We need our own hexacopter delivery drone. Our crews carry parcels between depots and shops across town, and we want to fly them automatically, out of the pilot's sight. Approval will be for SAIL III. Plan on 50 aircraft a year. Each carries a parcel of 6 kg, and 25 kg is the most it may weigh at take-off. It has to fly 8 km out and 8 km back at 15 m/s, in rain too, and land with a fifth of its charge left. The parcel is our double-wall carton, 400 x 300 x 225 mm with 6 mm walls, filled through one end. We can have openings die-cut in it. The drone must let it go after landing with nobody near.

On the ground one person works on it. Spinning, it may be 2.6 m across at most. For the road it goes into a van bay 1.7 m wide, without tools and without unplugging anything in the arms. Batteries are changed without tools. It must take a level landing at 2 m/s, and 320 N sideways on one foot when it drifts, with nothing bent. If one battery dies it still has to land normally. If everything else dies over a street, the rotors must stop and it must come down at 6 m/s or less, even with a dead flight controller. It may be damaged then.

We have milling, turning, sheet metal, welding, several kinds of printing and electronics assembly, and suppliers who mould, cast, forge, extrude and form plastics. Nobody we work with lays up carbon, so buy such parts ready-made or do without.

# The design

**25 kg on six rotors, and a van**

At 25 kg each rotor carries 25 x 9.81 / 6 = 41 N in hover. I want about twice that for gusts and climbing, so the motors must give 82 N each.

The 2.6 m limit would admit propellers of 800 mm on a wheelbase of 1,800 mm. They would need about an eighth less hover power. Folded, though, that aircraft fills a circle of about 1.6 m, which leaves some 50 mm a side in the van bay. I take 700 mm propellers on a 1,600 mm wheelbase: 2,300 mm over the tips, with 100 mm between neighbouring discs.

Ideal hover power is 41^1.5 / √(2 x 1.225 x 0.385) = 270 W a rotor. A real propeller at 70% needs about 390 W, and six of them with electrical losses draw 2.7 kW. At about 2,600 rpm that is 1.4 N m a motor. The bought 6218 outrunner is rated at 1.8 N m and peaks at 3, so it drives the propeller directly. Its shaft runs in two ball bearings. Three propellers are of each hand, so their torques cancel.

The trip takes 16,000 / 15 = 1,067 s, or 0.8 kWh at hover power. Two 12S packs of 13 Ah hold 2 x 13 x 44.4 = 1.15 kWh. One large pack would be simpler, but its failure would end the flight. With two, either supplies the 61 A of hover through its own 150 A fuse and switch.

**Folding an arm with its wires in it**

Removable arms would need power plugs opened at every trip, which the brief forbids. Arms that fold down would strike the floor: the hinge stands 460 mm up, and the motor mount reaches more than 500 mm beyond it. So each arm swings 90 degrees sideways on an upright pin. The motors come in from 800 to about 600 mm from the centre. With the blades turned nearly along the circle, everything lies within about 1.4 m. Nothing on the aircraft holds them there. Neighbouring tips then meet, 600 / (2 x cos 30°) = 346 mm from their motors, so six fabric straps, not in the model yet, are to travel in the van, each with a pocket at both ends for two such tips.

A 6 mm hinge pin should not carry flight loads. At full power the joint sees 82 N x 0.465 m = 38 N m. A threaded sleeve slides over the hinge, and its lip draws the arm socket's 54 mm flange onto the root fitting. A ball plunger clicking into 36 notches keeps it from backing off. The hinge sits 19.5 mm off the wires, so folding takes 19.5 x π/2 = 31 mm of extra lead. Two loose turns inside the stub tube supply it.

Root and socket are 7075, turned and then milled. The arm is a 30 x 1 mm tube of 6061 with one 5 degree bend. Where it leaves its cone it bends with 82 x 318 / 639 = 41 MPa, far below yield. Inboard, a 40 x 1 mm stub tube of 7075 sits in two milled blocks between two laser-cut 7075 plates. These plates, 46 mm apart, are the frame.

**Landing with a box between the legs**

The carton hangs between four legs under a belly that holds the packs. Four legs on the front and rear arms leave the tail open, so the carton slides in from behind, with about 11 mm to the legs on each side at its top, and 8 mm once it is lifted.

A stiff leg that gave 5 mm would stop 2 m/s at an average of 40 g. I put a polyurethane rod in each leg and let the foot slide 17 mm. From 510 to 1,020 N it takes 765 x 0.017 = 13 J. The landing brings 25 x 2² / 2 / 4 = 12.5 J a leg, if the rotors still carry the weight. The peak is about 16 g.

The sideways 320 N bends the 19 x 2 mm leg at its bracket with 320 x 343 / 412 = 266 MPa, and a drifting landing with 555 x 343 / 412 = 462, so it is 7075, which yields at 503. The same force twists the bracket round the arm with 320 x 0.46 = 147 N m. Clamping friction on nylon is too uncertain for that, so a metal key runs through stub, root and both halves of the collar.

An electromagnet would drop the parcel when power fails. Two opposed hooks, pulled by one servo through a double horn, stay shut past centre without power. Each bar hangs under its hook's pivot, so opening means overcoming friction alone: about 0.16 N m at the horn (29 N on each bar x 0.2 x 28 mm, for two hooks at half the lever) against the servo's rated 1.1. The hooks hold a reusable hanger inside the carton, which falls 20 mm to the ground. Two switches, one pressed by the hanger and one by a hook, report the state.

**Coming down when everything is dead**

Remaining rotors are no answer to a power failure, so there is a parachute on the centre line. A gas generator drives a piston up a 100 mm tube and throws the canopy out. At 4 bar the recoil is 0.4 x 7,854 = 3.1 kN, which six ears and six stays spread over both frame plates. The 7 m² annular canopy, with a drag coefficient of about 2.2, sinks at √(2 x 245 / (1.225 x 7 x 2.2)) = 5.1 m/s.

A separate termination board with its own cell trips both battery switches and fires. It has to drive the switches open, so a dead board leaves the rotors running. A safety button shorts the igniter while people load the aircraft.

**Making fifty, and keeping them flying**

At 50 sets, the body shells are formed from 1.5 mm ASA sheet over simple moulds. Injection moulds for a body half a metre long make no sense here. Collars, belly housing, canister and hanger are printed in nylon powder, because each combines many ribs, seats and pins or bosses in one piece. Plates, deck and hooks are laser-cut; the motor mounts are milled, and their metal floor cools the speed controller. Motors, controllers, propellers, packs, radios and sensors are bought.

Power and signal leads run inside the arms to a ring board above the frame. There each arm has a 60 A fuse, above the motor's peak of 40 A. Without it, a short in one arm could take both packs' 150 A fuses with it. A supply board below makes 12, 7.4 and two separate 5 V rails, and its lamp plug fits no other socket. The two satellite antennas stand 576 mm apart on masts, for heading.

The frame is built first with its electrics, then hull, collars, arms and legs, then the belly. The parachute is packed last, and the dome passes over its shut lid, so the boards can be reached with the parachute in place. A leg comes out after one bolt.

**Against the brief**

- Take-off mass: missed. My sum of parts is about 19.5 kg against a budget of 19, so a full parcel makes 25.5 kg. Aluminium in place of laminate is the reason, and legs of 19 x 2 mm in place of 18 x 1.5 alone add 4 x 32 g = 0.13 kg. Until 0.5 kg is found, the parcel limit is 5.5 kg, less what the changes below add. Frame plates and arm tubes must be bought in carbon, about 0.4 kg lighter, once their holes and the bend are worked out. Other parts must lose the last 0.1 kg and the weight of the latch stop and sleeve levers I ask for below.
- Range: to be tested. The sum leaves 30% before climb and landing, and about a quarter after them.
- Span: met, 2.30 m of 2.6. Van: met once the six straps are made, 2 x √(600² + 350²) = 1,390 mm of 1,700 with the blades strapped along the circle; turned outward they would reach 1.9 m. Six sleeves have to be unscrewed about six turns each.
- Tool-free batteries: met, behind two thumb screws.
- One person on the ground: to be tried. Without its packs the aircraft still weighs about 14 kg, and if one person can't lift it into the van, it needs a ramp or trolley.
- Carton and release: the carton fits; release is missed until the latch has a metal stop, and is to be tested then. The nylon stop bears only some 30 N, so the servo's end position is set to touch it lightly. Should it break, the hooks can open in flight, so it must be metal and bear the servo's full 3.2 / 0.008 = 400 N. Hung from the deck it needs screws there, and the deck's holes have only 503 - 460 = 43 MPa in hand, so stop and deck have to be worked out together.
- Landing at 2 m/s: to be tested. The springs have 4% in hand, and none if the rotors are already off, so the flight controller must let them carry the weight until the feet have settled. I estimate 460 MPa at the deck's holes against 503. The feet use 17 of the carton's 20 mm, so a sagging carton may touch the ground. Its sag in such a landing has to be measured, and the legs lengthened by whatever exceeds 3 mm.
- 320 N on a foot: missed until bracket and key have a sum for a drifting landing. Leg and key hold this load alone by calculation; the bonded stubs are to be tested. A landing at the full 2 m/s adds up to 1,020 x tan 13° = 235 N across the splayed leg, and drift can push the foot outward with 320 N at the same time. The tube then needs over 555 x 343 / 503 = 378 mm³. One of 18 x 1.5 mm has 296 and would bend for good; the leg's 19 x 2 mm give 412. The stub takes the landing's 270 N m and 320 x 0.46 = 147 more. In 6061 it would yield at 322, so it is 7075 too, good for 322 x 503 / 276 = 587.
- One dead battery: met for hover and landing, 61 A against 150. Full power would draw about 180 A, so the flight controller then limits the motors to 120 A, twice what hover takes.
- Descent at 6 m/s with a dead controller: 5.1 m/s by calculation, to be tested. The legs may bend. The rotors lose their power but have no brakes, so the time they take to stop must be measured before the parachute's delay is set.
- Rain: to be tested. The arm joints have rings, and the belly and its hatch have gaskets; without its own, the hatch would let rain in to the packs. The motors are open, so they are bought with sealed windings. The carton hangs in the open, and wet card weakens, so it needs a cover or a water-resistant grade, which isn't chosen yet.
- SAIL III: to be shown to the authority, with evidence for each safety objective that SORA sets at that level.

Two more weak spots remain. About 4 N m by hand preloads an arm joint with some 560 N, or 560 x 0.027 = 15 N m, so the seat can open slightly even in hover, where the joint sees 41 x 0.465 = 19 N m; its stiffness needs a test. Full power is missed: the sleeve needs a lever of its own that gives at least 38 / 0.027 = 1,400 N; its size, and its way past the collar as the arm folds, are to be worked out. The model below has no carbon plates, carbon arm tubes, metal latch stop, sleeve levers or blade straps yet. Each of them holds up its release, and so does the sum for bracket and key. After losing a rotor, four can carry the weight at 61 N each with the opposite one stopped, but with hardly any control in yaw, so the parachute is the real answer.

design.py (build123d, millimetres) builds the pieces and their assembly, and ends with product, the parts list, where each made piece names the folder of its shop programs. Its other words: bodies: what moves as one, the first standing still; joins: how the copies of a body hold; joints: a tree, each at 0 in the pose drawn; stops: copies that meet at the end of a range; loops: pins that close a linkage; followers: pushed along until they touch; springs: their two ends; cables: drawn only; order: each copy with the way it comes from, and how far; show: about six seconds of the product at work; carries: the load of its use; yearly: how many are made in a year; spec: the ratings, loads, sizes and flows of such a product; drives: what moves each axis; tools: tool points with their payload; balances: it walks, flies, swims or balances. Part 1 of 4:

FILE: design.py
"""Hexacopter delivery drone: 1600 wheelbase, 25 kg at take-off, 6 kg parcel. The nose is at -x, port at -y."""

import functools
import math

from build123d import *


# ---- Skeleton
WHEELBASE = 1600
ARM_Z = 460  # the arm plane above the floor
ARM_ANGLES = (30, 90, 150, 210, 270, 330)
LEG_ANGLES = (30, 150, 210, 330)
MAST_ANGLES = (90, 270)
CCW_ANGLES = (90, 210, 330)  # neighbouring rotors turn opposite ways, so three propellers are of the other hand
SEAT_R = 335  # the faces of the arm joint, from the centre
KINK_R = 492  # from here the arm rises
DIHEDRAL = 5

# ---- Shells. Rows: height over the arm plane, nose, tail, half width, fullness
SHELL_WALL, SEAM = 1.5, 0.2
EGG = 0.15  # the body is wider aft than forward
DOME = ((0, -255, 233, 138, 2.1), (22, -243, 230, 135, 2.2), (46, -222, 220, 130, 2.35), (70, -196, 199, 123, 2.5),
        (94, -165, 167, 113, 2.6), (113, -130, 124, 99, 2.5), (124, -96, 84, 81, 2.3), (129, -62, 60, 60, 2.05))
HULL = ((0, -255, 233, 138, 2.1), (-20, -251, 229, 133, 2.1), (-40, -245, 222, 126, 2.1), (-56, -238, 214, 119, 2.1),
        (-66, -228, 205, 112, 2.1), (-70, -214, 192, 102, 2.1))
STUB_END, DOME_END = 268, 261.5  # the hull's stubs end inside the collars, the dome's in front of them, so that it lifts off
STUB_ROWS = ((100, 46, 42), (STUB_END, 27, 25))  # radius, half width, half height
STUB_BLEND = 22
SHELL_SKIRT = 5  # formed beyond the rim and the stubs, and trimmed
HULL_OPENING = ((-178, -33), (-119, -33), (-92, -70), (52, -70), (52, 70), (-92, 70), (-119, 33), (-178, 33))
HULL_OPENING_R = 12
LIP, LIP_PLAY = (80, 2, 9, 6), (0.1, 0.4)  # width, wall, below and above the seam; play in the lower and the upper shell
COVER, COVER_PLAY = ((76, 68), (146, 68), (180, 31)), 0.4  # flush service cover under the supply board
COVER_X, COVER_Y, COVER_PITCH = 114, 61, 44
COVER_FRAME, COVER_BOSS = (5, 4, 3), (9, 10)  # lap on the shell, ledge, height; diameter, height
VENTS, VENT_D = [(x, y) for x in (148, 156, 164) for y in (13, 21)], 3  # they air and drain the body, and let the buzzer be heard

# ---- Frame
PLATE_T = 1.5
PLATE_LOBE = (134, 27)  # radius and half width at each arm
PLATE_TRAY = (188, 48)  # reach and half width fore and aft
PLATE_HOLE = 105
PLATE_NOTCH = (74, 22)  # cable way at each arm: radius, width
LEAD_WINDOW, WINDOW_R = (-109, 22, 52), 5  # battery leads: x, length, width
GUARD_WALL, GUARD_LIP = 0.8, 2.5
PLATE_WINDOW = (90, 18)  # lightening holes between the arms: radius, diameter
BLOCK = (8, 52, 46)
BLOCK_R = (90, 128)
BLOCK_SCREW_Y = 21
BLOCK_THREAD, BLOCK_DRILL, BLOCK_LEAD = 8, 10.5, 0.5
DOWEL, DOWEL_HOLE = (3, 6), 3.1  # tight in its block; it sets the stub's depth and roll, and the block's place on the bottom plate
STUB_D, STUB_WALL, STUB_START = 40, 1, 85
GLUE, PRINTED_PLAY, PRESS = 0.1, 0.4, 0.02  # on the diameter: bonded metal, printed seats, pressed pins
TUBE_GLUE = 0.3  # round stock tube, which strays by 0.15; glass beads in the epoxy keep the gap even
POST_D, POST_XY, POST_THREAD, POST_DRILL = 10, (55, 110), 15, 18
BOLLARD_H = 19
BOLLARD_OUTSIDE = ((0, 9), (15, 9), (16.5, 14), (BOLLARD_H, 14))
POST_WINDOW = (13, 13, 4.2)
CLEAR = {3: 3.4, 4: 4.5, 5: 5.5}
TAP_DRILL = {3: 2.5, 4: 3.3, 5: 4.2}
PILOT, TAPPING_CLEAR = 2.3, 3.2  # for 2.9 tapping screws
PILLAR_D, PILLAR_H = 4.2, 8
STAY_FLATS, STAY_THREAD, STAY_DRILL = 8, 10, 12.5  # one under each ear of the canister, so that both plates share its recoil of 3.1 kN, at 320 MPa
FRAME_H = BLOCK[2] / 2 + PLATE_T

# ---- Arm joint
# The sleeve screws onto the root, and its lip draws the socket's flange onto the seat: 4 N m by hand give 560 N
JOINT_D = 54
SLEEVE_THREAD, SLEEVE_PITCH, SLEEVE_TRAVEL = 56, 1.5, 28.5
ROOT_D, ROOT_FLOOR, ROOT_THREAD = 43, -18, (-24.5, -15)
ROOT_OUTSIDE = ((-65, 42.2), (-64.6, ROOT_D), (ROOT_THREAD[0], ROOT_D), (ROOT_THREAD[0], SLEEVE_THREAD - 1), (ROOT_THREAD[0] + 0.5, SLEEVE_THREAD),
                (ROOT_THREAD[1] - 1, SLEEVE_THREAD), (ROOT_THREAD[1], JOINT_D), (-0.5, JOINT_D), (0, JOINT_D - 1))
CABLE_BORE, ROOT_PILOT = 22, 20
ROOT_INSIDE = ((-65, 41.1), (-64.6, STUB_D + TUBE_GLUE), (ROOT_FLOOR, STUB_D + TUBE_GLUE), (ROOT_FLOOR, ROOT_PILOT), (0, ROOT_PILOT))
ROOT_WAY = (-6, 34)  # room for the cables as the arm folds: y, diameter
PIVOT = (-7.5, 19.5)
# The fold pin, ISO 8752, springs open in its bushes, and holds the folded arm with about 2 N m
FOLD_PIN = (6, 30, 1.2, 1.3, 0.72)  # diameter, length, wall, length of the tapered ends, slot
SPRING_PIN_D, SPRING_PIN_L = FOLD_PIN[:2]
FORK_W, FORK_DEPTH, FORK_CORNER = 12.2, 14.5, 8.5
LUG_T, LUG_R, LUG_BORE = 10, 6.5, 8
PEG_X, PEG_HOLE = -47, 12
SOCKET_D, SOCKET_END, SOCKET_BORE, SOCKET_NECK = 49, 63, 45, 40
FLANGE_L = 3  # behind it the flange falls at 45 degrees, and centres the sleeve
FLANGE_END = FLANGE_L + (JOINT_D - SOCKET_D) / 2
RING_GROOVE = (6.5, 2.6, 46)  # x, width, diameter; the lip squeezes the ring by 0.25, and ring, lip and thread have silicone grease
SOCKET_OUTSIDE = ((0, JOINT_D - 1), (0.5, JOINT_D), (FLANGE_L, JOINT_D), (FLANGE_END, SOCKET_D), (SOCKET_END - 0.6, SOCKET_D), (SOCKET_END, SOCKET_D - 1.2))
SOCKET_INSIDE = ((0, CABLE_BORE), (3, CABLE_BORE), (3, SOCKET_NECK), (15.5, SOCKET_NECK), (18, SOCKET_BORE), (SOCKET_END - 0.4, SOCKET_BORE), (SOCKET_END, SOCKET_BORE + 0.8))
SOCKET_WITNESS = (50, 2)  # the glue shows in it when the cone's seat is full: x, diameter
SLEEVE_D, SLEEVE_X, SLEEVE_BORE, LIP_BORE = 62, (-24, 14.5), JOINT_D + 0.2, SOCKET_D + 0.5
SLEEVE_RELIEF = (-14, -11.5, 56.6)  # from, to, diameter
SLEEVE_OUTSIDE = ((SLEEVE_X[0], SLEEVE_D - 1), (SLEEVE_X[0] + 0.5, SLEEVE_D), (SLEEVE_X[1] - 1.5, SLEEVE_D), (SLEEVE_X[1], SLEEVE_D - 3))
SLEEVE_MOUTH = ((SLEEVE_X[0], SLEEVE_THREAD + 0.8), (SLEEVE_X[0] + 0.4, SLEEVE_THREAD))
SLEEVE_LIP = ((SLEEVE_RELIEF[1], SLEEVE_BORE), (FLANGE_L - 0.1, SLEEVE_BORE), (FLANGE_END - 0.6, SOCKET_D + 1.2), (FLANGE_END + 0.4, LIP_BORE), (SLEEVE_X[1], LIP_BORE))
SLEEVE_INSIDE = (*SLEEVE_MOUTH, (SLEEVE_RELIEF[0], SLEEVE_THREAD), (SLEEVE_RELIEF[0], SLEEVE_RELIEF[2]), SLEEVE_RELIEF[1:], *SLEEVE_LIP)
FLUTES, FLUTE_D, FLUTE_DEPTH, FLUTE_START = 12, 12, 1.2, -17
DETENT_X = 12.3  # a ball plunger clicks into notches in the lip, so that the sleeve can't back off
BALL_PLUNGER_D = 4  # thread, M
BALL_PLUNGER_L = 9  # body length, without the nose
BALL_PLUNGER_NOSE = 2.5  # ball diameter
BALL_PLUNGER_S = 0.8  # stroke; the nose stands out as far
BALL_PLUNGER_SLOT = 0.6  # screwdriver slot's width; 0 with a hexagon socket
BALL_PLUNGER_HEX = 0  # hexagon socket across flats; 0 with a slot
BALL_PLUNGER_DEEP = 0.7  # depth of the slot or socket
NOTCHES, NOTCH_D, NOTCH_DEPTH, NOTCH_START = 36, 4, 0.5, 11.5
NOTCH_R = LIP_BORE / 2 + NOTCH_DEPTH - NOTCH_D / 2
RIVET_X, RIVET_HOLE, RIVET_GRIP, ROOT_GRIP = 48, 3.3, 3.3, 2.6
TUBE_D, TUBE_WALL, TUBE_START, TUBE_BEND_R = 30, 1, 105, 200
CONE_START, CONE_END, CONE_SHOULDER = 38, 147, TUBE_D - 2 * TUBE_WALL
CONE_OUTSIDE = ((CONE_START, 44.1), (CONE_START + 0.7, SOCKET_BORE - GLUE), (SOCKET_END, SOCKET_BORE - GLUE), (SOCKET_END, 47), (70, 47), (CONE_END, 31.9))
CONE_HOLLOW = ((CONE_START, 42.5), (78, 42.5), (TUBE_START - 4, 38.2), (TUBE_START - 2, 34), (TUBE_START - 2, CONE_SHOULDER))
CONE_SEAT = ((TUBE_START, CONE_SHOULDER), (TUBE_START, TUBE_D + TUBE_GLUE), (CONE_END - 0.6, TUBE_D + TUBE_GLUE), (CONE_END, TUBE_D + TUBE_GLUE + 0.4))
CONE_TAPER = math.atan((CONE_OUTSIDE[4][1] - CONE_OUTSIDE[5][1]) / 2 / (CONE_END - CONE_OUTSIDE[4][0]))
CONE_RIVET_X = 136  # from below; it sets the tube's roll, and holds it if the glue fails

# ---- Collars, legs and masts
COLLAR_X, COLLAR_R, COLLAR_WALL, COLLAR_GAP = (-73, -25), 34.5, 2.2, 0.3
COLLAR_WING = (49, 5)  # tip centre, tip radius
COLLAR_PLAN = ((COLLAR_X[0], 43), (-61, 54), (-53, 54), (COLLAR_X[1], 35))
COLLAR_BAY = (-61.5, -30)  # hollow between the clamping ribs
COLLAR_PANEL, PANEL_DEPTH, PANEL_CORNER = ((-69, 2), (-29, 2), (-29, 16), (-52, 33), (-60, 33), (-69, 23)), 1.5, 2  # sunk in each flank: x, down the slope
COLLAR_SCREW = (-52, 33)
COLLAR_SEAT, COLLAR_POCKET, WASHER = 8, (22, 12), (5.3, 10, 1)  # the washers lie this far from the split
COLLAR_PAD, COLLAR_DIMPLE = 24, (-29, 2.5, 1.5)  # x, diameter, depth
COLLAR_TONGUE = 6  # under the end of the dome's stub
LEAD_BORE = 8  # passes a four-pole JST GH plug, 6.3 x 4.2
EYE_D, EYE_L, EYE_SEAT = 16, 16, -24.5  # landing camera and range finder, under the two side collars, 138 clear of the parcel
LEG_D, LEG_WALL, LEG_SPLAY, LEG_DEPTH = 19, 2, 13, 78  # each tube takes its share of a level landing at 2 m/s, and 320 N across its foot at the same time
LEG_MOUTH = (-20, -125)  # where the leg leaves its bracket: x, z
LEG_PLAY = 0.3  # on the diameter, round leg, key and plunger
LEG_BOLT, LEG_WASHER = (14, 8), (4.3, 9, 0.8)  # the clamp's bolt: outward of the leg's axis, above the mouth
LEG_EAR, LEG_SPOT, LEG_SLIT = (11, 20), 12.5, (1.6, 20)  # diameter, width; room for a 7 mm socket; width, length
# A key runs through root and stub into both halves of each leg's collar. 320 N across the foot twist it with 147 N m, and press it on the nylon with 23 MPa
KEY_D, KEY_BORE, KEY_Z, KEY_LEAD, KEY_RIB = PEG_HOLE - 0.1, 8, (-40, 31), 0.5, (12, 8)  # rib: width, and from the split
KEY_OUTSIDE = ((KEY_Z[0], KEY_D - 2 * KEY_LEAD), (KEY_Z[0] + KEY_LEAD, KEY_D), (KEY_Z[1] - KEY_LEAD, KEY_D), (KEY_Z[1], KEY_D - 2 * KEY_LEAD))
STRUT_ROWS = ((-26, -73, -25.5, 38, 4), (-38, -73, -25.5, 38, 4), (-39, -72.5, -25, 35, 6), (-44, -71, -22, 34, 8), (-76, -56, -15.5, 31, 11), (-116, -37, -7.5, 29, 14))  # z, x from, x to, width, corner
STRUT_D = 29
FOOT_D, FOOT_L = 23, 32
FOOT_R = FOOT_D / 2
# Each foot rides on a plunger in its leg, against a polyurethane spring. Heights are from the foot's tip
# 510 to 1020 N over the stroke take 13 J. That stops 25 kg from 2 m/s at 16 g, and bends a stub with 270 N m at most, against 587 at yield
FOOT_STROKE, FOOT_SHOULDER = 17, 11
LEG_END = FOOT_SHOULDER + FOOT_STROKE
FOOT_SPRING, FOOT_PRELOAD = (13, 145), 17  # diameter and length, free; it swells to 14.9 at the end of the stroke
FOOT_SPRING_L = FOOT_SPRING[1] - FOOT_PRELOAD
STEM_D, STEM_TOP, STEM_LEAD, STEM_SLOT = LEG_D - 2 * LEG_WALL - LEG_PLAY, 70, 0.5, 4.3
FOOT_HEAD = ((3.5, 7), (5.5, 13.5), (7, 16), (8, 16), (8, 13), (9.5, 13), (9.5, LEG_D), (FOOT_SHOULDER, LEG_D))  # the foot's lip snaps into its groove
FOOT_STEM = ((FOOT_SHOULDER, STEM_D), (STEM_TOP - STEM_LEAD, STEM_D), (STEM_TOP, STEM_D - 2 * STEM_LEAD))
SPRING_SEAT_Z, SPRING_SEAT_L = STEM_TOP + FOOT_SPRING_L, 14
SPRING_SEAT_OUTSIDE = ((0, STEM_D - 2 * STEM_LEAD), (STEM_LEAD, STEM_D), (SPRING_SEAT_L - STEM_LEAD, STEM_D), (SPRING_SEAT_L, STEM_D - 2 * STEM_LEAD))
LEG_PIN, LEG_PIN_Z = (4, 18, 0.8, 0.75, 0.48), (51, SPRING_SEAT_Z + SPRING_SEAT_L / 2)  # ISO 8752, through the plunger's slot and through the seat
STEM_SLOT_Z = (LEG_PIN_Z[0] - FOOT_STROKE - LEG_PIN[0] / 2 - 0.5, LEG_PIN_Z[0] + LEG_PIN[0] / 2)
LEG_REACH = (ARM_Z + LEG_MOUTH[1] - FOOT_R) / math.cos(math.radians(LEG_SPLAY)) + FOOT_R  # mouth to the foot's tip
LEG_L = round(LEG_REACH - LEG_END + LEG_DEPTH, 1)
FOOT_TIP = LEG_DEPTH - LEG_L - LEG_END  # from the mouth
MAST_D, MAST_WALL, MAST_LEAN = 10, 1, 18
MAST_SOCKET, MAST_SOCKET_D, MAST_START, MAST_L = 32, 14.5, 8, 86
PUCK_D, PUCK_H, PUCK_AT = 63, 12, (22, 130)  # aft of the arm, over the arm plane
PUCK_RIM, PUCK_SEAM = (2.5, 6, 1.2), (7, 0.4)  # width at its top and its foot, height; height, depth
PUCK_LIGHT, PUCK_LIGHT_Z = (7, 6, 11), 1.5
MAST_HEAD = (36, 3)

# ---- Motor pod; origin where the motor's axis meets the tube's
BASE_R, BASE_TOP, BASE_WALL, BASE_BLEND = 44, 10, 1.8, 12
MOTOR_PLATE, CUP_FLOOR = 3, 1.5
NECK_HALF, NECK_END, NECK_ROUND, NECK_PILOT, NECK_RUNOUT, NECK_STEP = 17, -102, 12, 2, -57, 37
EAR_X, EAR_Y, EAR_R, EAR_T = (-97.5, -80), 22, 4.5, 4.5
CLAMP_GAP, CLAMP_START = 0.5, -47
RIM_SCREW = (37.5, 35, 4)  # radius, angle, boss radius
RIM_THREAD = 7
NECK_RIB = (-87, -55, 9, 2.5)  # from, to, width, height
BASE_EDGE, BASE_EDGE_ARC = 1, 135  # chamfer round the base, to either side
TUBE_END, TUBE_RIVET_X, PIPE_END_R = -50, -95, 6
POD_WAY, POD_WAY_DEPTH = (-56, -39.5, 18), (10, 15)  # cable way: from, to, width; in the top, and in the cup, where it leaves 30 for the arm's plug
POD_DRAIN, SHAFT_HOLE = (-35, 2), 16
MOTOR_PCD, MOTOR_LEAD = 32, (-24.5, 10)
POD_LAMP = (37, 0, 5.1)
ESC, ESC_SOCKETS = (52, 32, 13), (5, 11.2)  # heights of the XT60 and the CAN socket
XT60_GRIP, XT60_NOSE, XT60_PINS, XT60_CUPS = (8.3, 15.5, 8.1), (7.5, 13.5, 6.1), (3.5, 7.2), (4.4, 4.7)  # XT60; pins: diameter, pitch; solder cups: diameter, length
MOTOR_D, MOTOR_H = 70, 43.5
MOTOR_CAN = (12.5, 35.5)
MOTOR_COVER = (-75, 20, 6, 9)  # over the ends of the windings: angle, width, depth, height
STATOR_D, STATOR_Z, STATOR_TEETH, MAGNETS = 62, (15, 33), 24, 28
MOTOR_BEARING, MOTOR_BEARING_Z = (10, 19, 5), (3, 28)
PROP_D, PROP_HUB, PROP_PCD, PROP_PLATE = 700, (46, 30, 7), 20, (28, 2)
BLADE = ((20, 26, 0, 6.6, 13, 3.5), (34, 26, 7, 6.6, 13, 5), (52, 38, 19, 6.6, 13, 6), (76, 56, 23, 6.6, 14, 7), (106, 64, 20, 6.2, 15, 7), (150, 60, 15, 5.4, 15, 7),
         (200, 51, 11, 4.4, 14, 7), (250, 41, 9, 3.4, 12, 7), (300, 29, 7, 2.4, 9, 7), (330, 20, 6.5, 1.8, 7, 7), (PROP_D / 2, 13, 6, 1.3, 5, 7))  # radius, chord, pitch angle, thickness, leading edge y and z
HUB_TOP = BASE_TOP + MOTOR_H + PROP_HUB[2] + PROP_PLATE[1]
ARM_RUN = round((WHEELBASE / 2 + HUB_TOP * math.sin(math.radians(DIHEDRAL)) - KINK_R) / math.cos(math.radians(DIHEDRAL)), 1)

# ---- Parachute
CAN_BORE, CAN_WALL, CAN_Z = 100, 1.6, (-64, 144)  # 4 bar at the peak
CAN_D = CAN_BORE + 2 * CAN_WALL
CAN_THROAT, THROAT_Z = 96, 98  # its shoulder stops the piston below the bridle
BRIDLE_Z, BRIDLE_HOLE, BRIDLE_RIB = 111, 6, (59.5, 116, 124.6)  # the rib bears the bridle and the dome's seal: radius, from, to
DOME_SEAL_T = 4  # the dome squeezes it by 28%
CAN_EARS, CAN_EAR_R, CAN_BAND = (0, 60, 120, 180, 240, 300), 66, (54, 22, 30)  # band: radius, height over the ears, and with its taper
CAN_EAR_T, CAN_EAR_W, CAN_EAR_TIP, CAN_GUSSET = 6, 22, 73, (3, 15, 30)  # gussets: thickness, pitch, height
CAN_RING, CAN_RING_Z, CAN_GROOVE = (100, 2.5), 137, 3.4  # the lid squeezes the ring by 0.3; with silicone grease it goes on with 30 N
LID_D, LID_BORE, LID_Z, LID_WALL, LID_EDGE = 108.4, 104.4, (130.2, 148), 2, 2.5
LID_NOTCH = (18, 2.5)  # for a thumb nail, aft
DOME_HOLE = LID_D + 1.2  # it passes over the shut lid
DOME_SPIGOT = DOME_HOLE - 0.8
DOME_CLIP, CLIP_MOUTH, CLIP_TIP_R, CLIP_EYE = (100, 114, 0.8), 94, 1.5, (53.5, 3)  # bore, outside, thickness; eye: place, diameter
TETHER_X, TETHER_EYE = 28, (10, 3, 8)
GAS_RING, GAS_GROOVE, GAS_PLAY = (95, 3), 4, 0.4  # the same ring seals piston and breech
BREECH_Z, BREECH_H, BREECH_CROWN, BREECH_RIM, BREECH_BOSS = -63, 14, 2.5, 5, 22
BREECH_SCREW_Z, BREECH_RING_Z, BREECH_PAD = -58, -52.6, (54.8, 13, 14)  # radius, width, height; the pads pass through the plates' notches
GENERATOR, GENERATOR_THREAD, GENERATOR_HEAD = (13.5, 12), (16, 1.5, 8), (19, 4)  # charge: diameter, length; diameter, pitch, length; across flats, height
PISTON_Z, PISTON_H, PISTON_CROWN, PISTON_SKIRT, PISTON_LAND = BREECH_Z + BREECH_H, 18, 3, 4.2, 2
GENERATOR_Z = PISTON_Z - GENERATOR_THREAD[2]

# ---- Avionics
BOARD_T, BOARD_CORNER = 1.6, 3
POWER_R, POWER_T, POWER_PILLAR_R, POWER_PILLARS = (75, 113), 2, 104, (60, 120, 240, 300)
POWER_PLUG_R, POWER_BUS_R, POWER_PROP_R = 98, 82, 88
POWER_LEAD_X, POWER_LEAD_Y, POWER_HUB = -103, (8, 19), 163
POWER_FEEDS = (-50, 50)
SUPPLY_X, SUPPLY_SIZE, SUPPLY_HOLES = 139, (58, 104), (46, 74)
SUPPLY_PLUGS = {"5 V A": (-22, 24), "lamps": (-22, 8), "servo": (-22, -8), "5 V B": (-22, -24), "computer": (22, 22), "termination": (22, 10), "modem": (22, -22)}
SUPPLY_INLETS = ((-2, 3), (8, -3))
LAMP_PLUG_PITCH = 2.5  # JST XA, four ways: a plus and a minus for each side
TERMINATION_X, TERMINATION_Z, TERMINATION_SIZE, TERMINATION_HOLES = 94, 76, (64, 84), (54, 46)  # on a shelf of the canister
TERMINATION_PLUGS = {"12 V": (24, -36), "igniter": (11, -36), "switch 1": (-3, -36), "radio": (-19, -36), "safety": (11, 34.5), "switch 2": (-3, 36), "controller": (-19, 36), "cell": (27, 0),
                     "buzzer": (-16, -16)}
SHELF_WALL, SHELF_FLOOR, SHELF_ROOT, SHELF_BOSS = 1.6, 15, 32, (7, 3)  # floor and root below the board; boss: diameter, height over the webs
CELL = (40, 30, 6)
BUZZER, BUZZER_AT = (12, 9.5, 2), VENTS[-1]  # diameter, height, mouth; on the service cover, facing out
TRAY_X, TRAY_SIZE, DAMPERS, DAMPER_H, DAMPER_NECK = -154, (62, 92, 1.5), (48, 76), 12, 7
CONTROLLER = (45, 84, 22)
COMPUTER_X, COMPUTER, COMPUTER_HOLES = 156, (56, 84, 28), (36, 44)
MODEM_X, MODEM = 158, (44, 52, 14)
RADIO_X, RADIO = -158, (44, 28, 12)
AERIAL, AERIAL_AT = (79, 10, 0.4), (-226, -10)  # 868 MHz dipole, upright in the nose, 38 ahead of the frame
SWITCH_AT, SWITCH, SWITCH_HOLES = (-156, 24), (58, 40, 18), 44

# ---- Belly module; heights over its underside
BELLY_Z = 248
BELLY_WALL, FLOOR_T = 2.2, 1.5
BELLY_FRONT, BELLY_REAR, BELLY_HALF, BELLY_H, BELLY_EDGE = -127, 115, 152, 112, 7
BELLY_BACK = ((BELLY_REAR, 69), (91, 106), (83, BELLY_H))
BELLY_NECK = (70, 119, 14)  # rear end, half width, corner
NOSE_PLAN = ((BELLY_FRONT + 4, 89), (-170, 42), (-226, 42))
NOSE_SIDE = ((BELLY_FRONT + 4, 20), (-187, 20), (-226, 74), (-226, 87), (-211, 87), (-211, 116), (-190, 150), (BELLY_FRONT + 4, 150))
FACET, FACET_FOOT, FACET_TIP = 174, 42, 24  # lamp face from the centre; its ledge
LAMP_D, LAMP_Z, LAMP_HOLE = 40, 68, 34
LAMP_BEZEL, BAR_BEZEL = (2.2, 3), (3, 4)  # width, height
BAR_AT, BAR, LENS_WALL = (15, 55), (102, 24, 7), 1.6
BAR_BOARD, BAR_LEDS, BAR_PITCH = (96, 18), 6, 15
BUTTON_AT, BUTTON_D, BUTTON_NUT = (21, 12), 12, (14, 3)
LTE, LTE_AT = (90, 20, 0.4), (-10, 91)  # an antenna inside each flank, 47 from the packs
ROOF_Z, ROOF_T, GASKET, SCUPPER, UPSTAND = 139.2, 1.6, (5, 4), (98, 14, 2.5), (14, 5)  # the hull squeezes the gasket by 30%; the roof drains at its corners
BULKHEAD_WAY, EAVE = 84, (76, 90, 1.8)
STEREO = (29, 124, 28)
STEREO_Z, STEREO_HOLES, STEREO_WAY = 101, 24, (14, 8)  # the way passes a USB-C plug, 12 x 6.5
PROBE_Z, PROBE_X, PROBE_D = 65, (-278, -208), 6
PLUG_WIRE, PLUG_STEM, PLUG_EYE, PROBE_BORE = 1.2, 36, 12, 1.6
PLUG_BOW, PLUG_BOW_R, PLUG_FREE = 2.6, 20, 2  # the stem is bowed 2 degrees further than the bore lets it, and holds with about 4 N
PLUG_TURN, PLUG_KNEE, PLUG_WRAP = 70, 2.5, 320
DECK_Z, DECK_T, DECK_X, DECK_HALF, COUNTERSINK = 29.5, 3, (-121, 109), 121, 9
DECK_SCREWS = [(x, side * 114) for x in (-88, 92) for side in (-1, 1)]
FLOOR_SCREWS = [(x, side * y) for x, y in ((-112, 131), (-40, 144), (104, 144)) for side in (-1, 1)]
FLOOR_SLOT, FLOOR_PADS = (150, 34), (85, 135)
PACK_X, PACK, PACK_Y, PACK_HANDLE = -118, (200, 92, 77), 56.5, (18, 76, 14)
RAIL, RAIL_X = (226, 9, 2.5, 1.6, 9.5), -4  # length, foot, foot height, fence, fence height
RAIL_LEAD, RAIL_PEG, SILL = (14, 0.8, 3), (80, 6), 1  # each end: length, height of the ramp's toe, flare; pegs: from the middle, diameter; the sill over the deck
PACK_Z = DECK_Z + RAIL[2] + PACK[2] / 2
SOCKET_Y, SOCKET, SOCKET_HOLES, SOCKET_FLOAT = 27, (32, 22, 13), 32, 0.8  # each socket floats on two shoulder screws, and the pack's lead-in finds it
SOCKET_FLANGE, SHOULDER, PACK_LEAD = 3, (4, 6), 1.5
SHOULDER_SEAT = SOCKET_FLANGE + 0.2 - SHOULDER[1]
PACK_LEDGE = (22, 42)  # over the front of each pack: length, from the middle
HATCH_HALF, HATCH_T, HATCH_FOOT, HATCH_SCREW = 124, 2, 22, (115, 52)
HATCH_GASKET, HATCH_GAP = (3.5, 2), 1.5  # width, thickness; the hatch stands off by the gap, and squeezes the gasket by 25%
BAY_HALF = 106
HATCH_PAD, PAD_Z, PAD_SQUEEZE = (5, 60, 16), 44, 1.5
LENS_SEAT, BAR_LEAD, BAR_WIRES = 0.6, 43.5, 1.5

# ---- Latch
HOOK_X, HOOK_Z, HOOK_T, HOOK_DROP, HOOK_LEVER = 60, 33, 4, 25, 16
HOOK_OUTLINE = ((6, 6), (-6, 6), (-10, -14), (-10, -32), (5.5, -32), (5.5, -28), (-3.3, -28), (-3.3, -21.3), (5.5, -21.3), (5.5, -8))
HOOK_CORNERS = (5, 5, 10, 3, 1.5, 1, 2, 2, 2, 10)
HOOK_PIN, HOOK_BUSH = 4, 5.5
HOOK_BLOCK, HOOK_BLOCK_X, HOOK_SLOT, HOOK_BLOCK_SCREWS = (50, 15, 12), -6, (28, 5.7), 41
SERVO_Z, CRANK, CRANK_SHUT, CRANK_SWING = 16, 8, -10, 105
SERVO_EARS, SERVO_CASE, SERVO_HOLES = 13.9, (40.4, 20, 36.7), ((-34.85, 14.65), (-5, 5))
CRADLE_SCREWS, CRADLE_SCREW_Y, CRADLE_T, CRADLE_LUG = (-42, 24, 71), 26, 8, 5
GROMMET_X, GROMMET_HOLE = 92, 10
LINK_T, LINK_W, LINK_WAIST, LINK_EYE, LINK_PLAY = 2, 8, 4.4, 4.1, 0.15
LINK_PIN_HEAD = (7, 2.2)  # across flats, height
LINK_PIN_OUTSIDE = ((-2.3, 4), (0, 4), (0, 2.3), (1, 2.3), (1, 3), (3.7, 3), (4, 2.4))
BAR_D, HANGER_EARS, HANGER_EAR_L = 6, (8, 12), 14
HANGER_T, HANGER_SPINE, HANGER_BEAM, HANGER_WEB = 2, 34, (26, 284), (2.5, 22, 4)  # web: thickness, depth in the middle and at the ends
GUIDE_PINS, GUIDE_D, GUIDE_H, GUIDE_TAPER, GUIDE_BARB = ((-58, 27), (58, -27)), 8, 15.5, 7, 0.6  # on the ground the hanger passes 4.5 under the belly's pads
SWITCH_POST = 5.6
SWITCH_CASE, SWITCH_PITCH, SWITCH_PLUNGER = (12.8, 6.5, 5.8), 6.5, (-1.5, 6.3)
SWITCH_TRAVEL = (-1.9, 1.1)  # from the plunger as drawn; it switches at -1.1, so that each stays made within 1.1 either way
PARCEL_LEAD = (48, 22.5)
PARCEL_SWITCH, SHUT_SWITCH = (39, 16), (71.8, 17.5)
PARCEL, PARCEL_WALL, PARCEL_DROP = (400, 300, 225), 6, 20  # top, sides and bottom are one sheet, and it is filled from the rear
PARCEL_TOP = PARCEL_DROP + PARCEL[2]
CRANK_PIN = (CRANK * math.cos(math.radians(CRANK_SHUT)), CRANK * math.sin(math.radians(CRANK_SHUT)))
LINK_L = round(math.hypot(HOOK_X - CRANK_PIN[0], CRANK_PIN[1]), 2)

LOW = (Align.CENTER, Align.CENTER, Align.MIN)
HIGH = (Align.CENTER, Align.CENTER, Align.MAX)
SIDES = (-1, 1)


def polar(radius, angle, across=0):
    c, s = math.cos(math.radians(angle)), math.sin(math.radians(angle))
    return radius * c - across * s, radius * s + across * c


def corners(size, x=0):
    return [(x + i * size[0] / 2, j * size[1] / 2) for i in SIDES for j in SIDES]


def mirrored(half):
    return [*half, *[(x, -y) for x, y in reversed(half)]]


def shape(points, plane=Plane.XY, radius=0, inset=0):
    """A closed outline on a plane, with rounded corners, drawn in by inset."""
    with BuildSketch(plane) as sketch:
        with BuildLine():
            Polyline(*points, close=True)
        make_face()
        if inset:
            offset(amount=-inset, kind=Kind.INTERSECTION)
        if radius:
            fillet(sketch.vertices(), radius)
    return sketch.sketch


def turned(outside, inside=()):
    """The half section of a round piece along x."""
    bore = inside or ((outside[0][0], 0), (outside[-1][0], 0))
    return shape([(x, d / 2) for x, d in (*outside, *reversed(bore))])


def upright(points):
    """The half section of a round piece along z, from radii and heights."""
    return shape(points, Plane.XZ)


def blind(size, thread, drill):
    """A tapped blind hole from z = 0 down, with the drill's point."""
    core = TAP_DRILL[size] / 2
    with BuildPart() as hole:
        revolve(upright([(0, 0), (size / 2, 0), (size / 2, -thread), (core, -thread), (core, -drill), (0, -drill - core * 0.6)]), Axis.Z)
    return hole.part


# ---- Shells
def plan(z, nose, tail, half, full):
    points = []
    for k in range(24):
        turn = math.radians(15 * k)
        c, s = (math.copysign(abs(round(v, 9)) ** (2 / full), v) for v in (math.cos(turn), math.sin(turn)))
        points.append(Vector((nose + tail) / 2 + (tail - nose) / 2 * c, half * s * (1 + EGG * c), z))
    return Wire([Edge.make_spline(points, periodic=True)])


@functools.cache
def body(rows, wall):
    """Dome or hull, drawn in by wall; it runs on past the arm plane."""
    depth, (_, nose, tail, half, _) = abs(rows[-1][0]), rows[0]
    rows = [(z * (1 - wall / depth), a * (1 + wall / nose), b * (1 - wall / tail), w * (1 - wall / half), n) for z, a, b, w, n in rows]
    past = tuple(u + (u - v) * 0.8 for u, v in zip(rows[0], rows[1]))
    return Solid.make_loft([plan(*row) for row in (past, *rows)])


def stub(wall, end):
    (r0, w0, h0), (r1, w1, h1) = STUB_ROWS
    run = (end - r0) / (r1 - r0)
    rows = ((r0, w0, h0), (end, w0 + (w1 - w0) * run, h0 + (h1 - h0) * run))
    return Solid.make_loft([Wire([Edge.make_ellipse(w - wall, h - wall, Plane.YZ.offset(r))]) for r, w, h in rows])


@functools.cache
def skin(rows, wall, end, past=8):
    """Dome or hull with its six stubs blended in, as one solid."""
    side = math.copysign(1, rows[-1][0])
    whole = body(rows, wall).fuse(*[stub(wall, end).rotate(Axis.Z, a) for a in ARM_ANGLES])
    whole = (whole & Solid.make_box(700, 700, 200, Plane((-350, -350, -past if side > 0 else past - 200)))).solid()
    flank = max((f for f in whole.faces() if f.geom_type != GeomType.PLANE), key=lambda f: f.area)
    roots = [e for e in flank.edges() if 15 < e.bounding_box().size.Z < 70 and abs(e.center().Y) > 10]
    return whole.fillet(STUB_BLEND + wall, roots)


def make_upper_shell():
    with BuildPart() as shell:
        add(skin(DOME, 0, DOME_END))
        split(bisect_by=Plane.XY.offset(SEAM / 2))
        add(skin(DOME, SHELL_WALL, DOME_END + SHELL_SKIRT), mode=Mode.SUBTRACT)
        Cylinder(DOME_HOLE / 2, 300, mode=Mode.SUBTRACT)
    return shell.part


def make_lower_shell():
    with BuildPart() as shell:
        add(skin(HULL, 0, STUB_END))
        split(bisect_by=Plane.XY.offset(-SEAM / 2), keep=Keep.BOTTOM)
        add(skin(HULL, SHELL_WALL, STUB_END + SHELL_SKIRT), mode=Mode.SUBTRACT)
        for opening in (HULL_OPENING, mirrored(COVER)):
            extrude(shape(opening, radius=HULL_OPENING_R), 100, both=True, mode=Mode.SUBTRACT)
        with BuildSketch():
            with Locations(*POSTS):
                RectangleRounded(*POST_WINDOW)
        extrude(amount=-100, mode=Mode.SUBTRACT)
    return shell.part


def seam_lip(end):
    """Bonded into the lower shell at nose (-1) or tail (1); the upper shell goes over it."""
    width, wall, below, above = LIP
    with BuildPart() as lip:
        for rows, play, low, high in ((HULL, LIP_PLAY[0], -below, 0), (DOME, LIP_PLAY[1], 0, above)):
            band = Solid.make_box(100, width, high - low, Plane((end * 220 - 50, -width / 2, low)))
            add((body(rows, SHELL_WALL + play) & band) - body(rows, SHELL_WALL + LIP_PLAY[1] + wall))
    return lip.part


def make_nose_lip():
    (length, width, _), (x, z), (_, wall, below, _) = AERIAL, AERIAL_AT, LIP
    bracket = Solid.make_box(40, wall, below - 1, Plane((x - 40 - wall, -wall / 2, -below))) & body(HULL, SHELL_WALL + wall)
    with BuildPart() as lip:
        add([seam_lip(-1), bracket])
        with Locations((x, 0, z)):  # the aerial is stuck on this blade
            Box(wall, width + 4, length + 2, align=(Align.MAX, Align.CENTER, Align.CENTER))
    return lip.part


def make_tail_lip():
    return seam_lip(1)


COVER_SCREWS = corners((COVER_PITCH, 2 * COVER_Y), COVER_X)


def make_service_cover():
    with BuildPart() as cover:
        with BuildSketch():
            add(shape(mirrored(COVER), radius=HULL_OPENING_R - COVER_PLAY, inset=COVER_PLAY))
            for d, places in ((TAPPING_CLEAR, COVER_SCREWS), (VENT_D, VENTS)):
                with Locations(*places):
                    Circle(d / 2, mode=Mode.SUBTRACT)
        extrude(amount=SHELL_WALL)
    return cover.part


def make_cover_frame():
    lap, ledge, height = COVER_FRAME
    with BuildPart() as frame:
        extrude(shape(mirrored(COVER), radius=HULL_OPENING_R + lap, inset=-lap), height, dir=(0, 0, 1))
        extrude(shape(mirrored(COVER), radius=HULL_OPENING_R - ledge, inset=ledge), height, both=True, mode=Mode.SUBTRACT)
        with Locations(*COVER_SCREWS):
            Cylinder(COVER_BOSS[0] / 2, COVER_BOSS[1], align=LOW)
            Cylinder(PILOT / 2, COVER_BOSS[1], align=LOW, mode=Mode.SUBTRACT)
    return frame.part


# ---- Frame
POSTS = [(i * POST_XY[0], j * POST_XY[1]) for i in SIDES for j in SIDES]
BLOCK_SCREWS = [polar(r, a, side * BLOCK_SCREW_Y) for a in ARM_ANGLES for r in BLOCK_R for side in SIDES]
POWER_HOLES = [polar(POWER_PILLAR_R, a) for a in POWER_PILLARS] + [(side * POWER_PROP_R, 0) for side in SIDES]
CAN_SCREWS = [polar(CAN_EAR_R, a) for a in CAN_EARS]
LOWER_PILLARS = corners(SUPPLY_HOLES, SUPPLY_X)
BLOCK_DOWELS = [polar(r, a) for a in ARM_ANGLES for r in BLOCK_R]
SWITCH_SCREWS = [(SWITCH_AT[0] + i * SWITCH_HOLES / 2, j * SWITCH_AT[1]) for j in SIDES for i in SIDES]


def frame_plate(holes):
    with BuildPart() as plate:
        with BuildSketch() as outline:
            add(shape([polar(PLATE_LOBE[0], a, side * PLATE_LOBE[1]) for a in ARM_ANGLES for side in SIDES]))
            Rectangle(2 * PLATE_TRAY[0], 2 * PLATE_TRAY[1])
            fillet(outline.vertices(), 5)
            Circle(PLATE_HOLE / 2, mode=Mode.SUBTRACT)
            with PolarLocations(PLATE_NOTCH[0] - 20, len(ARM_ANGLES), ARM_ANGLES[0]):
                RectangleRounded(40, PLATE_NOTCH[1], 6, mode=Mode.SUBTRACT)
            with Locations((LEAD_WINDOW[0], 0)):
                RectangleRounded(*LEAD_WINDOW[1:], WINDOW_R, mode=Mode.SUBTRACT)
            with Locations(*[polar(PLATE_WINDOW[0], a) for a in POWER_PILLARS]):
                Circle(PLATE_WINDOW[1] / 2, mode=Mode.SUBTRACT)
            for d, places in ((CLEAR[4], BLOCK_SCREWS), *holes):
                with Locations(*places):
                    Circle(d / 2, mode=Mode.SUBTRACT)
        extrude(amount=PLATE_T)
    return plate.part


def make_top_plate():
    return frame_plate([(PILLAR_D, POWER_HOLES), (CLEAR[4], CAN_SCREWS), (CLEAR[5], POSTS), (DAMPER_NECK, corners(DAMPERS, TRAY_X)), (CLEAR[3], corners(COMPUTER_HOLES, COMPUTER_X))])


def make_bottom_plate():
    return frame_plate([(PILLAR_D, LOWER_PILLARS), (DOWEL_HOLE, BLOCK_DOWELS), (CLEAR[4], CAN_SCREWS), (CLEAR[5], POSTS), (CLEAR[3], SWITCH_SCREWS)])


def make_stub_block():
    with BuildPart() as block:
        with BuildSketch(Plane.YZ):
            RectangleRounded(*BLOCK[1:], 1.5)
            Circle((STUB_D + TUBE_GLUE) / 2, mode=Mode.SUBTRACT)
        extrude(amount=BLOCK[0] / 2, both=True)
        chamfer([e for e in block.edges().filter_by(GeomType.CIRCLE) if e.radius > STUB_D / 2], BLOCK_LEAD)
        Cylinder((DOWEL[0] - PRESS) / 2, BLOCK[2], align=HIGH, mode=Mode.SUBTRACT)
        with Locations(*[Location((0, j * BLOCK_SCREW_Y, k * BLOCK[2] / 2), (90 - 90 * k, 0, 0)) for j in SIDES for k in SIDES]):
            add(BLOCK_HOLE, mode=Mode.SUBTRACT)
    return block.part


BLOCK_HOLE = blind(4, BLOCK_THREAD, BLOCK_DRILL)
POST_HOLE_TAPPED = blind(5, POST_THREAD, POST_DRILL)
STAY_HOLE = blind(4, STAY_THREAD, STAY_DRILL)
POST_L = ARM_Z - FRAME_H - BELLY_Z - DECK_Z
ROOT_RIVET = Location((PEG_X, -ROOT_D / 2, 0), (90, 0, 0))  # it clocks the root on its tube
POST_OUTSIDE = ((0, POST_D - 1), (0.5, POST_D), (POST_L - 0.5, POST_D), (POST_L, POST_D - 1))


def make_stub_tube():
    with BuildPart() as tube:
        with BuildSketch(Plane.YZ.offset(ROOT_FLOOR)):
            Circle(STUB_D / 2)
            Circle(STUB_D / 2 - STUB_WALL, mode=Mode.SUBTRACT)
        extrude(amount=STUB_START - SEAT_R - ROOT_FLOOR)
        with Locations((PEG_X, 0, 0)):
            Cylinder(PEG_HOLE / 2, 2 * STUB_D, mode=Mode.SUBTRACT)
        with Locations(*[(r - SEAT_R, 0, 0) for r in BLOCK_R]):
            Cylinder(DOWEL_HOLE / 2, STUB_D, align=HIGH, mode=Mode.SUBTRACT)
        with Locations(ROOT_RIVET):
            Cylinder(RIVET_HOLE / 2, 10, mode=Mode.SUBTRACT)
    return tube.part


def make_post():
    with BuildPart() as post:
        revolve(turned(POST_OUTSIDE), Axis.X)
        with Locations(Location((0, 0, 0), (0, -90, 0)), Location((POST_L, 0, 0), (0, 90, 0))):
            add(POST_HOLE_TAPPED, mode=Mode.SUBTRACT)
    return post.part


def make_frame_stay():
    with BuildPart() as stay:
        with BuildSketch(Plane.YZ):
            RegularPolygon(STAY_FLATS / 2, 6, major_radius=False)
        extrude(amount=BLOCK[2])
        with Locations(Location((0, 0, 0), (0, -90, 0)), Location((BLOCK[2], 0, 0), (0, 90, 0))):
            add(STAY_HOLE, mode=Mode.SUBTRACT)
    return stay.part


def make_spacer():
    with BuildPart() as spacer:
        revolve(turned(((0, POST_D), (BLOCK[2], POST_D)), ((0, CLEAR[5]), (BLOCK[2], CLEAR[5]))), Axis.X)
    return spacer.part


def make_bollard():  # the parachute's bridle pulls on these, and through their bolts on the posts
    with BuildPart() as bollard:
        revolve(turned(BOLLARD_OUTSIDE, ((0, CLEAR[5]), (BOLLARD_H, CLEAR[5]))), Axis.X)
    return bollard.part


def make_edge_guard():
    _, length, width = LEAD_WINDOW
    with BuildPart() as guard:
        for out, low, high, mode in ((GUARD_LIP, -GUARD_WALL, 0, Mode.ADD), (0, 0, PLATE_T, Mode.ADD), (GUARD_LIP, PLATE_T, PLATE_T + GUARD_WALL, Mode.ADD), (-GUARD_WALL, -2, 4, Mode.SUBTRACT)):
            with BuildSketch(Plane.XY.offset(low)):
                RectangleRounded(length + 2 * out, width + 2 * out, WINDOW_R + out)
            extrude(amount=high - low, mode=mode)
    return guard.part


# ---- Arm joint
def make_root_fitting():
    with BuildPart() as root:
        revolve(turned(ROOT_OUTSIDE, ROOT_INSIDE), Axis.X)
        with BuildSketch(Plane.YZ):
            with Locations((ROOT_WAY[0], 0)):
                Circle(ROOT_WAY[1] / 2)
        extrude(amount=ROOT_FLOOR, mode=Mode.SUBTRACT)
        Box(2 * FORK_DEPTH, JOINT_D, FORK_W, align=(Align.CENTER, Align.MIN, Align.CENTER), mode=Mode.SUBTRACT)
        with BuildSketch():  # the socket's face rolls round this corner
            with Locations((-FORK_CORNER, JOINT_D / 2 - FORK_CORNER)):
                Rectangle(2 * FORK_CORNER, 2 * FORK_CORNER, align=Align.MIN)
                Circle(FORK_CORNER, mode=Mode.SUBTRACT)
        extrude(amount=JOINT_D, both=True, mode=Mode.SUBTRACT)
        with Locations(PIVOT):
            Cylinder(SPRING_PIN_D / 2, JOINT_D, mode=Mode.SUBTRACT)
        with Locations((PEG_X, 0, 0)):
            Cylinder(PEG_HOLE / 2, JOINT_D, mode=Mode.SUBTRACT)
        with Locations(ROOT_RIVET):
            Cylinder(RIVET_HOLE / 2, 10, mode=Mode.SUBTRACT)
    return root.part

def make_arm_socket():
    with BuildPart() as socket:
        revolve(turned(SOCKET_OUTSIDE, SOCKET_INSIDE), Axis.X)
        x, width, d = RING_GROOVE
        revolve(turned(((x, JOINT_D), (x + width, JOINT_D)), ((x, d), (x + width, d))), Axis.X, mode=Mode.SUBTRACT)
        with BuildSketch():  # hinge lug
            with Locations(PIVOT):
                Circle(LUG_R)
                Rectangle(-PIVOT[0], 2 * LUG_R, align=(Align.MIN, Align.CENTER))
                Circle(LUG_BORE / 2, mode=Mode.SUBTRACT)
        extrude(amount=LUG_T / 2, both=True)
        with Locations(Location((RIVET_X, 0, 0), (90, 0, 0))):
            Cylinder(RIVET_HOLE / 2, JOINT_D, mode=Mode.SUBTRACT)
        with Locations((SOCKET_WITNESS[0], 0, 0)):
            Cylinder(SOCKET_WITNESS[1] / 2, JOINT_D, align=LOW, mode=Mode.SUBTRACT)
        with Locations((DETENT_X, 0, 0)):  # the hole opposite lets the driver in, and drains the arm
            Cylinder(BALL_PLUNGER_D / 2, JOINT_D, align=LOW, mode=Mode.SUBTRACT)
            Cylinder(TAP_DRILL[BALL_PLUNGER_D] / 2, JOINT_D, align=HIGH, mode=Mode.SUBTRACT)
    return socket.part


def make_lock_sleeve():
    with BuildPart() as notch:
        with Locations((0, 0, -NOTCH_D / 2)):
            Cylinder(NOTCH_D / 2, 10, align=LOW)
        fillet(notch.edges().sort_by(Axis.Z)[0], NOTCH_D / 2)
    with BuildPart() as sleeve:
        revolve(turned(SLEEVE_OUTSIDE, SLEEVE_INSIDE), Axis.X)
        with BuildSketch(Plane.YZ.offset(FLUTE_START)):
            with PolarLocations((SLEEVE_D + FLUTE_D) / 2 - FLUTE_DEPTH, FLUTES):
                Circle(FLUTE_D / 2)
        extrude(amount=40, mode=Mode.SUBTRACT)
        with Locations(*[Rot(360 * k / NOTCHES, 0, 0) * Location((NOTCH_START, 0, NOTCH_R), (0, 90, 0)) for k in range(NOTCHES)]):
            add(notch, mode=Mode.SUBTRACT)
    return sleeve.part


CONE_RIVET = Pos(CONE_RIVET_X, 0, -CONE_OUTSIDE[5][1] / 2 - (CONE_END - CONE_RIVET_X) * math.tan(CONE_TAPER)) * Rot(0, 180 - math.degrees(CONE_TAPER), 0)


def make_arm_cone():
    with BuildPart() as cone:
        revolve(turned(CONE_OUTSIDE, CONE_HOLLOW + CONE_SEAT), Axis.X)
        with Locations(Location((RIVET_X, 0, 0), (90, 0, 0))):
            Cylinder(RIVET_HOLE / 2, JOINT_D, mode=Mode.SUBTRACT)
        with Locations(CONE_RIVET):
            Cylinder(RIVET_HOLE / 2, 10, mode=Mode.SUBTRACT)
    return cone.part


POD = Pos(KINK_R - SEAT_R, 0, 0) * Rot(0, -DIHEDRAL, 0) * Pos(ARM_RUN, 0, 0)


def make_arm_tube():
    with BuildPart() as tube:
        with BuildLine() as path:
            FilletPolyline((TUBE_START, 0, 0), (KINK_R - SEAT_R, 0, 0), tuple((POD * Pos(TUBE_END, 0, 0)).position), radius=TUBE_BEND_R)
        with BuildSketch(Plane.YZ.offset(TUBE_START)):
            Circle(TUBE_D / 2)
            Circle(TUBE_D / 2 - TUBE_WALL, mode=Mode.SUBTRACT)
        sweep(path=path.wire())
        with Locations(POD * Pos(TUBE_RIVET_X, 0, 0)):
            Cylinder(RIVET_HOLE / 2, TUBE_D, align=LOW, mode=Mode.SUBTRACT)
        with Locations(CONE_RIVET):
            Cylinder(RIVET_HOLE / 2, 10, mode=Mode.SUBTRACT)
    return tube.part


# ---- Collars, legs and masts
def collar_block(inset, x0, x1):
    """The winged body of a collar, drawn in by inset."""
    radius, (tip, tip_r) = COLLAR_R - inset, (COLLAR_WING[0], COLLAR_WING[1] - inset)
    lean = math.degrees(math.acos((radius - tip_r) / tip))
    flank = Plane((0, *polar(COLLAR_R, lean)), x_dir=(1, 0, 0), z_dir=(0, *polar(1, lean)))
    with BuildPart() as panels:
        extrude(shape(COLLAR_PANEL, flank, PANEL_CORNER + inset, -inset), PANEL_DEPTH + inset, both=True)
        mirror(about=Plane.XZ)
        mirror(about=Plane.XY)
    with BuildPart() as block:
        with BuildSketch(Plane.YZ.offset(x0)):
            (a, b), (c, d) = polar(radius, lean), polar(tip_r, lean)
            with BuildLine():
                ThreePointArc((-a, b), (0, radius), (a, b))
                Polyline((a, b), (tip + c, d), (tip + tip_r, 0), (tip + c, -d), (a, -b))
                ThreePointArc((a, -b), (0, -radius), (-a, -b))
                Polyline((-a, -b), (-tip - c, -d), (-tip - tip_r, 0), (-tip - c, d), (-a, b))
            make_face()
        extrude(amount=x1 - x0)
        extrude(shape(mirrored(COLLAR_PLAN), radius=3 - inset, inset=inset), 50, both=True, mode=Mode.INTERSECT)
        add(panels, mode=Mode.SUBTRACT)
    return block.part


def collar_half(side, extra=(), hollow=(), keyed=False):
    """The half above (1) or below (-1) the arm's axis. It clamps the root fitting; the lower half covers the end of the hull, and the upper one reaches under the dome."""
    outer, room = collar_block(0, *COLLAR_X), collar_block(COLLAR_WALL, *COLLAR_BAY)
    recess = stub(-0.3, STUB_END + 0.8).moved(Location((-SEAT_R, 0, 0)))
    tongue = split(stub(SHELL_WALL + 0.5, STUB_END).moved(Location((-SEAT_R, 0, 0))), Plane.YZ.offset(COLLAR_X[0] - COLLAR_TONGUE))
    flip = Rot(90 - 90 * side, 0, 0)
    screws = [Location((COLLAR_SCREW[0], j * COLLAR_SCREW[1], 0)) for j in SIDES]
    with BuildPart() as ribs:
        with Locations(*screws):
            Box(COLLAR_POCKET[0] + 5, COLLAR_POCKET[1] + 4, 80)
        with Locations((PEG_X, 0, 0)):
            Cylinder(EYE_D / 2 + 2.2, 80)
        if keyed:  # a rib backs the key, and stops short of the root's rivet
            with Locations(flip * Pos(PEG_X, 0, KEY_RIB[1])):
                Box(KEY_RIB[0], 2 * COLLAR_SCREW[1], 40, align=LOW)
    with BuildPart() as half:
        add([outer, *extra] + [tongue] * (side > 0))
        add(room - ribs.part, mode=Mode.SUBTRACT)
        split(bisect_by=Plane.XY.offset(side * COLLAR_GAP), keep=Keep.TOP if side > 0 else Keep.BOTTOM)
        with BuildSketch(Plane.YZ):
            Circle(ROOT_D / 2)
        extrude(amount=-90, mode=Mode.SUBTRACT)
        if side < 0:
            add(recess, mode=Mode.SUBTRACT)
        else:
            with Locations((COLLAR_DIMPLE[0], 0, COLLAR_R)):
                Cylinder(COLLAR_DIMPLE[1] / 2, 2 * COLLAR_DIMPLE[2], mode=Mode.SUBTRACT)
        if keyed:  # the key's seat
            with Locations((PEG_X, 0, sum(KEY_Z) / 2)):
                Cylinder((KEY_D + LEG_PLAY) / 2, KEY_Z[1] - KEY_Z[0] + PRINTED_PLAY, mode=Mode.SUBTRACT)
        else:  # a peg clocks it
            with Locations(flip * Pos(PEG_X, 0, STUB_D / 2 - STUB_WALL)):
                Cylinder((PEG_HOLE - PRINTED_PLAY) / 2, 5, align=LOW)
        with Locations(*screws):
            Cylinder(CLEAR[5] / 2, 40, mode=Mode.SUBTRACT)
        with BuildSketch(Plane.XY.offset(side * COLLAR_SEAT)):
            with Locations(*screws):
                SlotOverall(*COLLAR_POCKET)
        extrude(amount=side * 20, mode=Mode.SUBTRACT)
        if hollow:
            add(list(hollow), mode=Mode.SUBTRACT)
    return half.part


def collar_pad():
    with BuildPart() as pad:
        with Locations((PEG_X, 0, COLLAR_R - 2.4)):
            Cylinder(COLLAR_PAD / 2, 3, align=LOW)
    return pad.part


def make_collar_top():
    return collar_half(1, [collar_pad()], keyed=True)


def make_collar_bottom():
    with BuildPart() as boss:
        with Locations((PEG_X, 0, EYE_SEAT)):
            Cylinder(EYE_D / 2 + 2.2, EYE_L - 1, align=HIGH)
    with BuildPart() as pocket:
        with Locations((PEG_X, 0, EYE_SEAT)):
            Cylinder((EYE_D + PRINTED_PLAY) / 2, EYE_L, align=HIGH)
            Cylinder(LEAD_BORE / 2, -EYE_SEAT, align=LOW)
    return collar_half(-1, [boss.part], [pocket.part])


def mast_axis(side):
    """Side is 1 on the starboard arm and -1 on the port arm, so that both masts lean aft."""
    return Pos(PEG_X, 0, COLLAR_R) * Rot(side * MAST_LEAN, 0, 0)


def mast_collar(side):
    with BuildPart() as socket:
        with Locations(mast_axis(side)):
            with Locations((0, 0, -1)):
                Cone(9.5, MAST_SOCKET_D / 2, 8, align=LOW)
            Cylinder(MAST_SOCKET_D / 2, MAST_SOCKET, align=LOW)
    with BuildPart() as bore:
        with Locations(mast_axis(side)):
            with Locations((0, 0, MAST_START)):
                Cylinder((MAST_D + PRINTED_PLAY) / 2, 40, align=LOW)
            with Locations((0, 0, -2)):
                Cylinder(LEAD_BORE / 2, 12, align=LOW)
        with Locations((PEG_X, 0, 0)):
            Cylinder(LEAD_BORE / 2, COLLAR_R - 1, align=LOW)
        with Locations((PEG_X, 0, COLLAR_R - 1)):  # room for the plug to turn
            Sphere(LEAD_BORE / 2 + 1)
    return collar_half(1, [collar_pad(), socket.part], [bore.part])


def make_starboard_mast_collar():
    return mast_collar(1)


def make_port_mast_collar():
    return mast_collar(-1)


LEG_AXIS = Pos(LEG_MOUTH[0], 0, LEG_MOUTH[1]) * Rot(0, -LEG_SPLAY, 0)
LEG_CLAMP = Location((LEG_BOLT[0], 0, LEG_BOLT[1]), (90, 0, 0))  # on the leg's axes, z along the bolt


def make_leg_bracket():
    with BuildPart() as strut:
        for z, x0, x1, width, corner in STRUT_ROWS:
            with BuildSketch(Plane.XY.offset(z)):
                with Locations(((x0 + x1) / 2, 0)):
                    RectangleRounded(x1 - x0, width, corner)
        loft(ruled=True)
        with Locations(LEG_AXIS):
            Cylinder(STRUT_D / 2 + 0.6, 16, align=LOW)
            Cylinder(STRUT_D / 2 + 2, 4, align=LOW)
        with BuildSketch(Plane(LEG_AXIS * LEG_CLAMP)):  # the clamp's ear
            with Locations((-LEG_BOLT[0] / 2, 0)):
                SlotCenterToCenter(LEG_BOLT[0], LEG_EAR[0])
        extrude(amount=LEG_EAR[1] / 2, both=True)
    with BuildPart() as bore:
        with Locations(LEG_AXIS):
            Cylinder((LEG_D + LEG_PLAY) / 2, LEG_DEPTH, align=LOW)
            Cone(LEG_D / 2 + 0.8, LEG_D / 2, 0.8, align=LOW)
            Box(STRUT_D, *LEG_SLIT, align=(Align.MIN, Align.CENTER, Align.MIN))
            with Locations(Location((0, 0, LEG_SLIT[1]), (0, 90, 0))):  # the slit ends in a hole, so that no crack starts there
                Cylinder(LEG_SLIT[0], STRUT_D, align=LOW)
        with Locations(LEG_AXIS * LEG_CLAMP):
            Cylinder(CLEAR[4] / 2, STRUT_D)
            with Locations(*[(0, 0, side * LEG_EAR[1]) for side in SIDES]):
                Cylinder(LEG_SPOT / 2, LEG_EAR[1])
    return collar_half(-1, [strut.part], [bore.part], keyed=True)


def make_leg_key():
    with BuildPart() as key:
        revolve(turned(KEY_OUTSIDE, [(z, KEY_BORE) for z in KEY_Z]), Axis.X)
    return key.part


def make_leg():
    with BuildPart() as leg:
        with BuildSketch(Plane.XY.offset(LEG_DEPTH)):
            Circle(LEG_D / 2)
            Circle(LEG_D / 2 - LEG_WALL, mode=Mode.SUBTRACT)
        extrude(amount=-LEG_L)
        with Locations(*[Location((0, 0, FOOT_TIP + z), (0, 90, 0)) for z in LEG_PIN_Z]):
            Cylinder(LEG_PIN[0] / 2, 2 * LEG_D, mode=Mode.SUBTRACT)
    return leg.part


def make_foot():
    with BuildPart() as foot:
        with Locations((0, 0, FOOT_R)):
            Sphere(FOOT_R)
            Cylinder(FOOT_R, FOOT_L - FOOT_R, align=LOW)
        fillet(foot.edges().sort_by(Axis.Z)[-1], 1)
        revolve(upright([(0, FOOT_HEAD[0][0]), *((d / 2, z) for z, d in FOOT_HEAD), (0, FOOT_SHOULDER)]), Axis.Z, mode=Mode.SUBTRACT)
        with Locations((0, 0, FOOT_SHOULDER)):  # the leg slides in this skirt
            Cylinder((LEG_D + PRINTED_PLAY) / 2, FOOT_L, align=LOW, mode=Mode.SUBTRACT)
    return foot.part


def stem_slot():
    with BuildSketch() as slot:
        with Locations((sum(STEM_SLOT_Z) / 2, 0)):
            SlotOverall(STEM_SLOT_Z[1] - STEM_SLOT_Z[0], STEM_SLOT)
    return slot.sketch
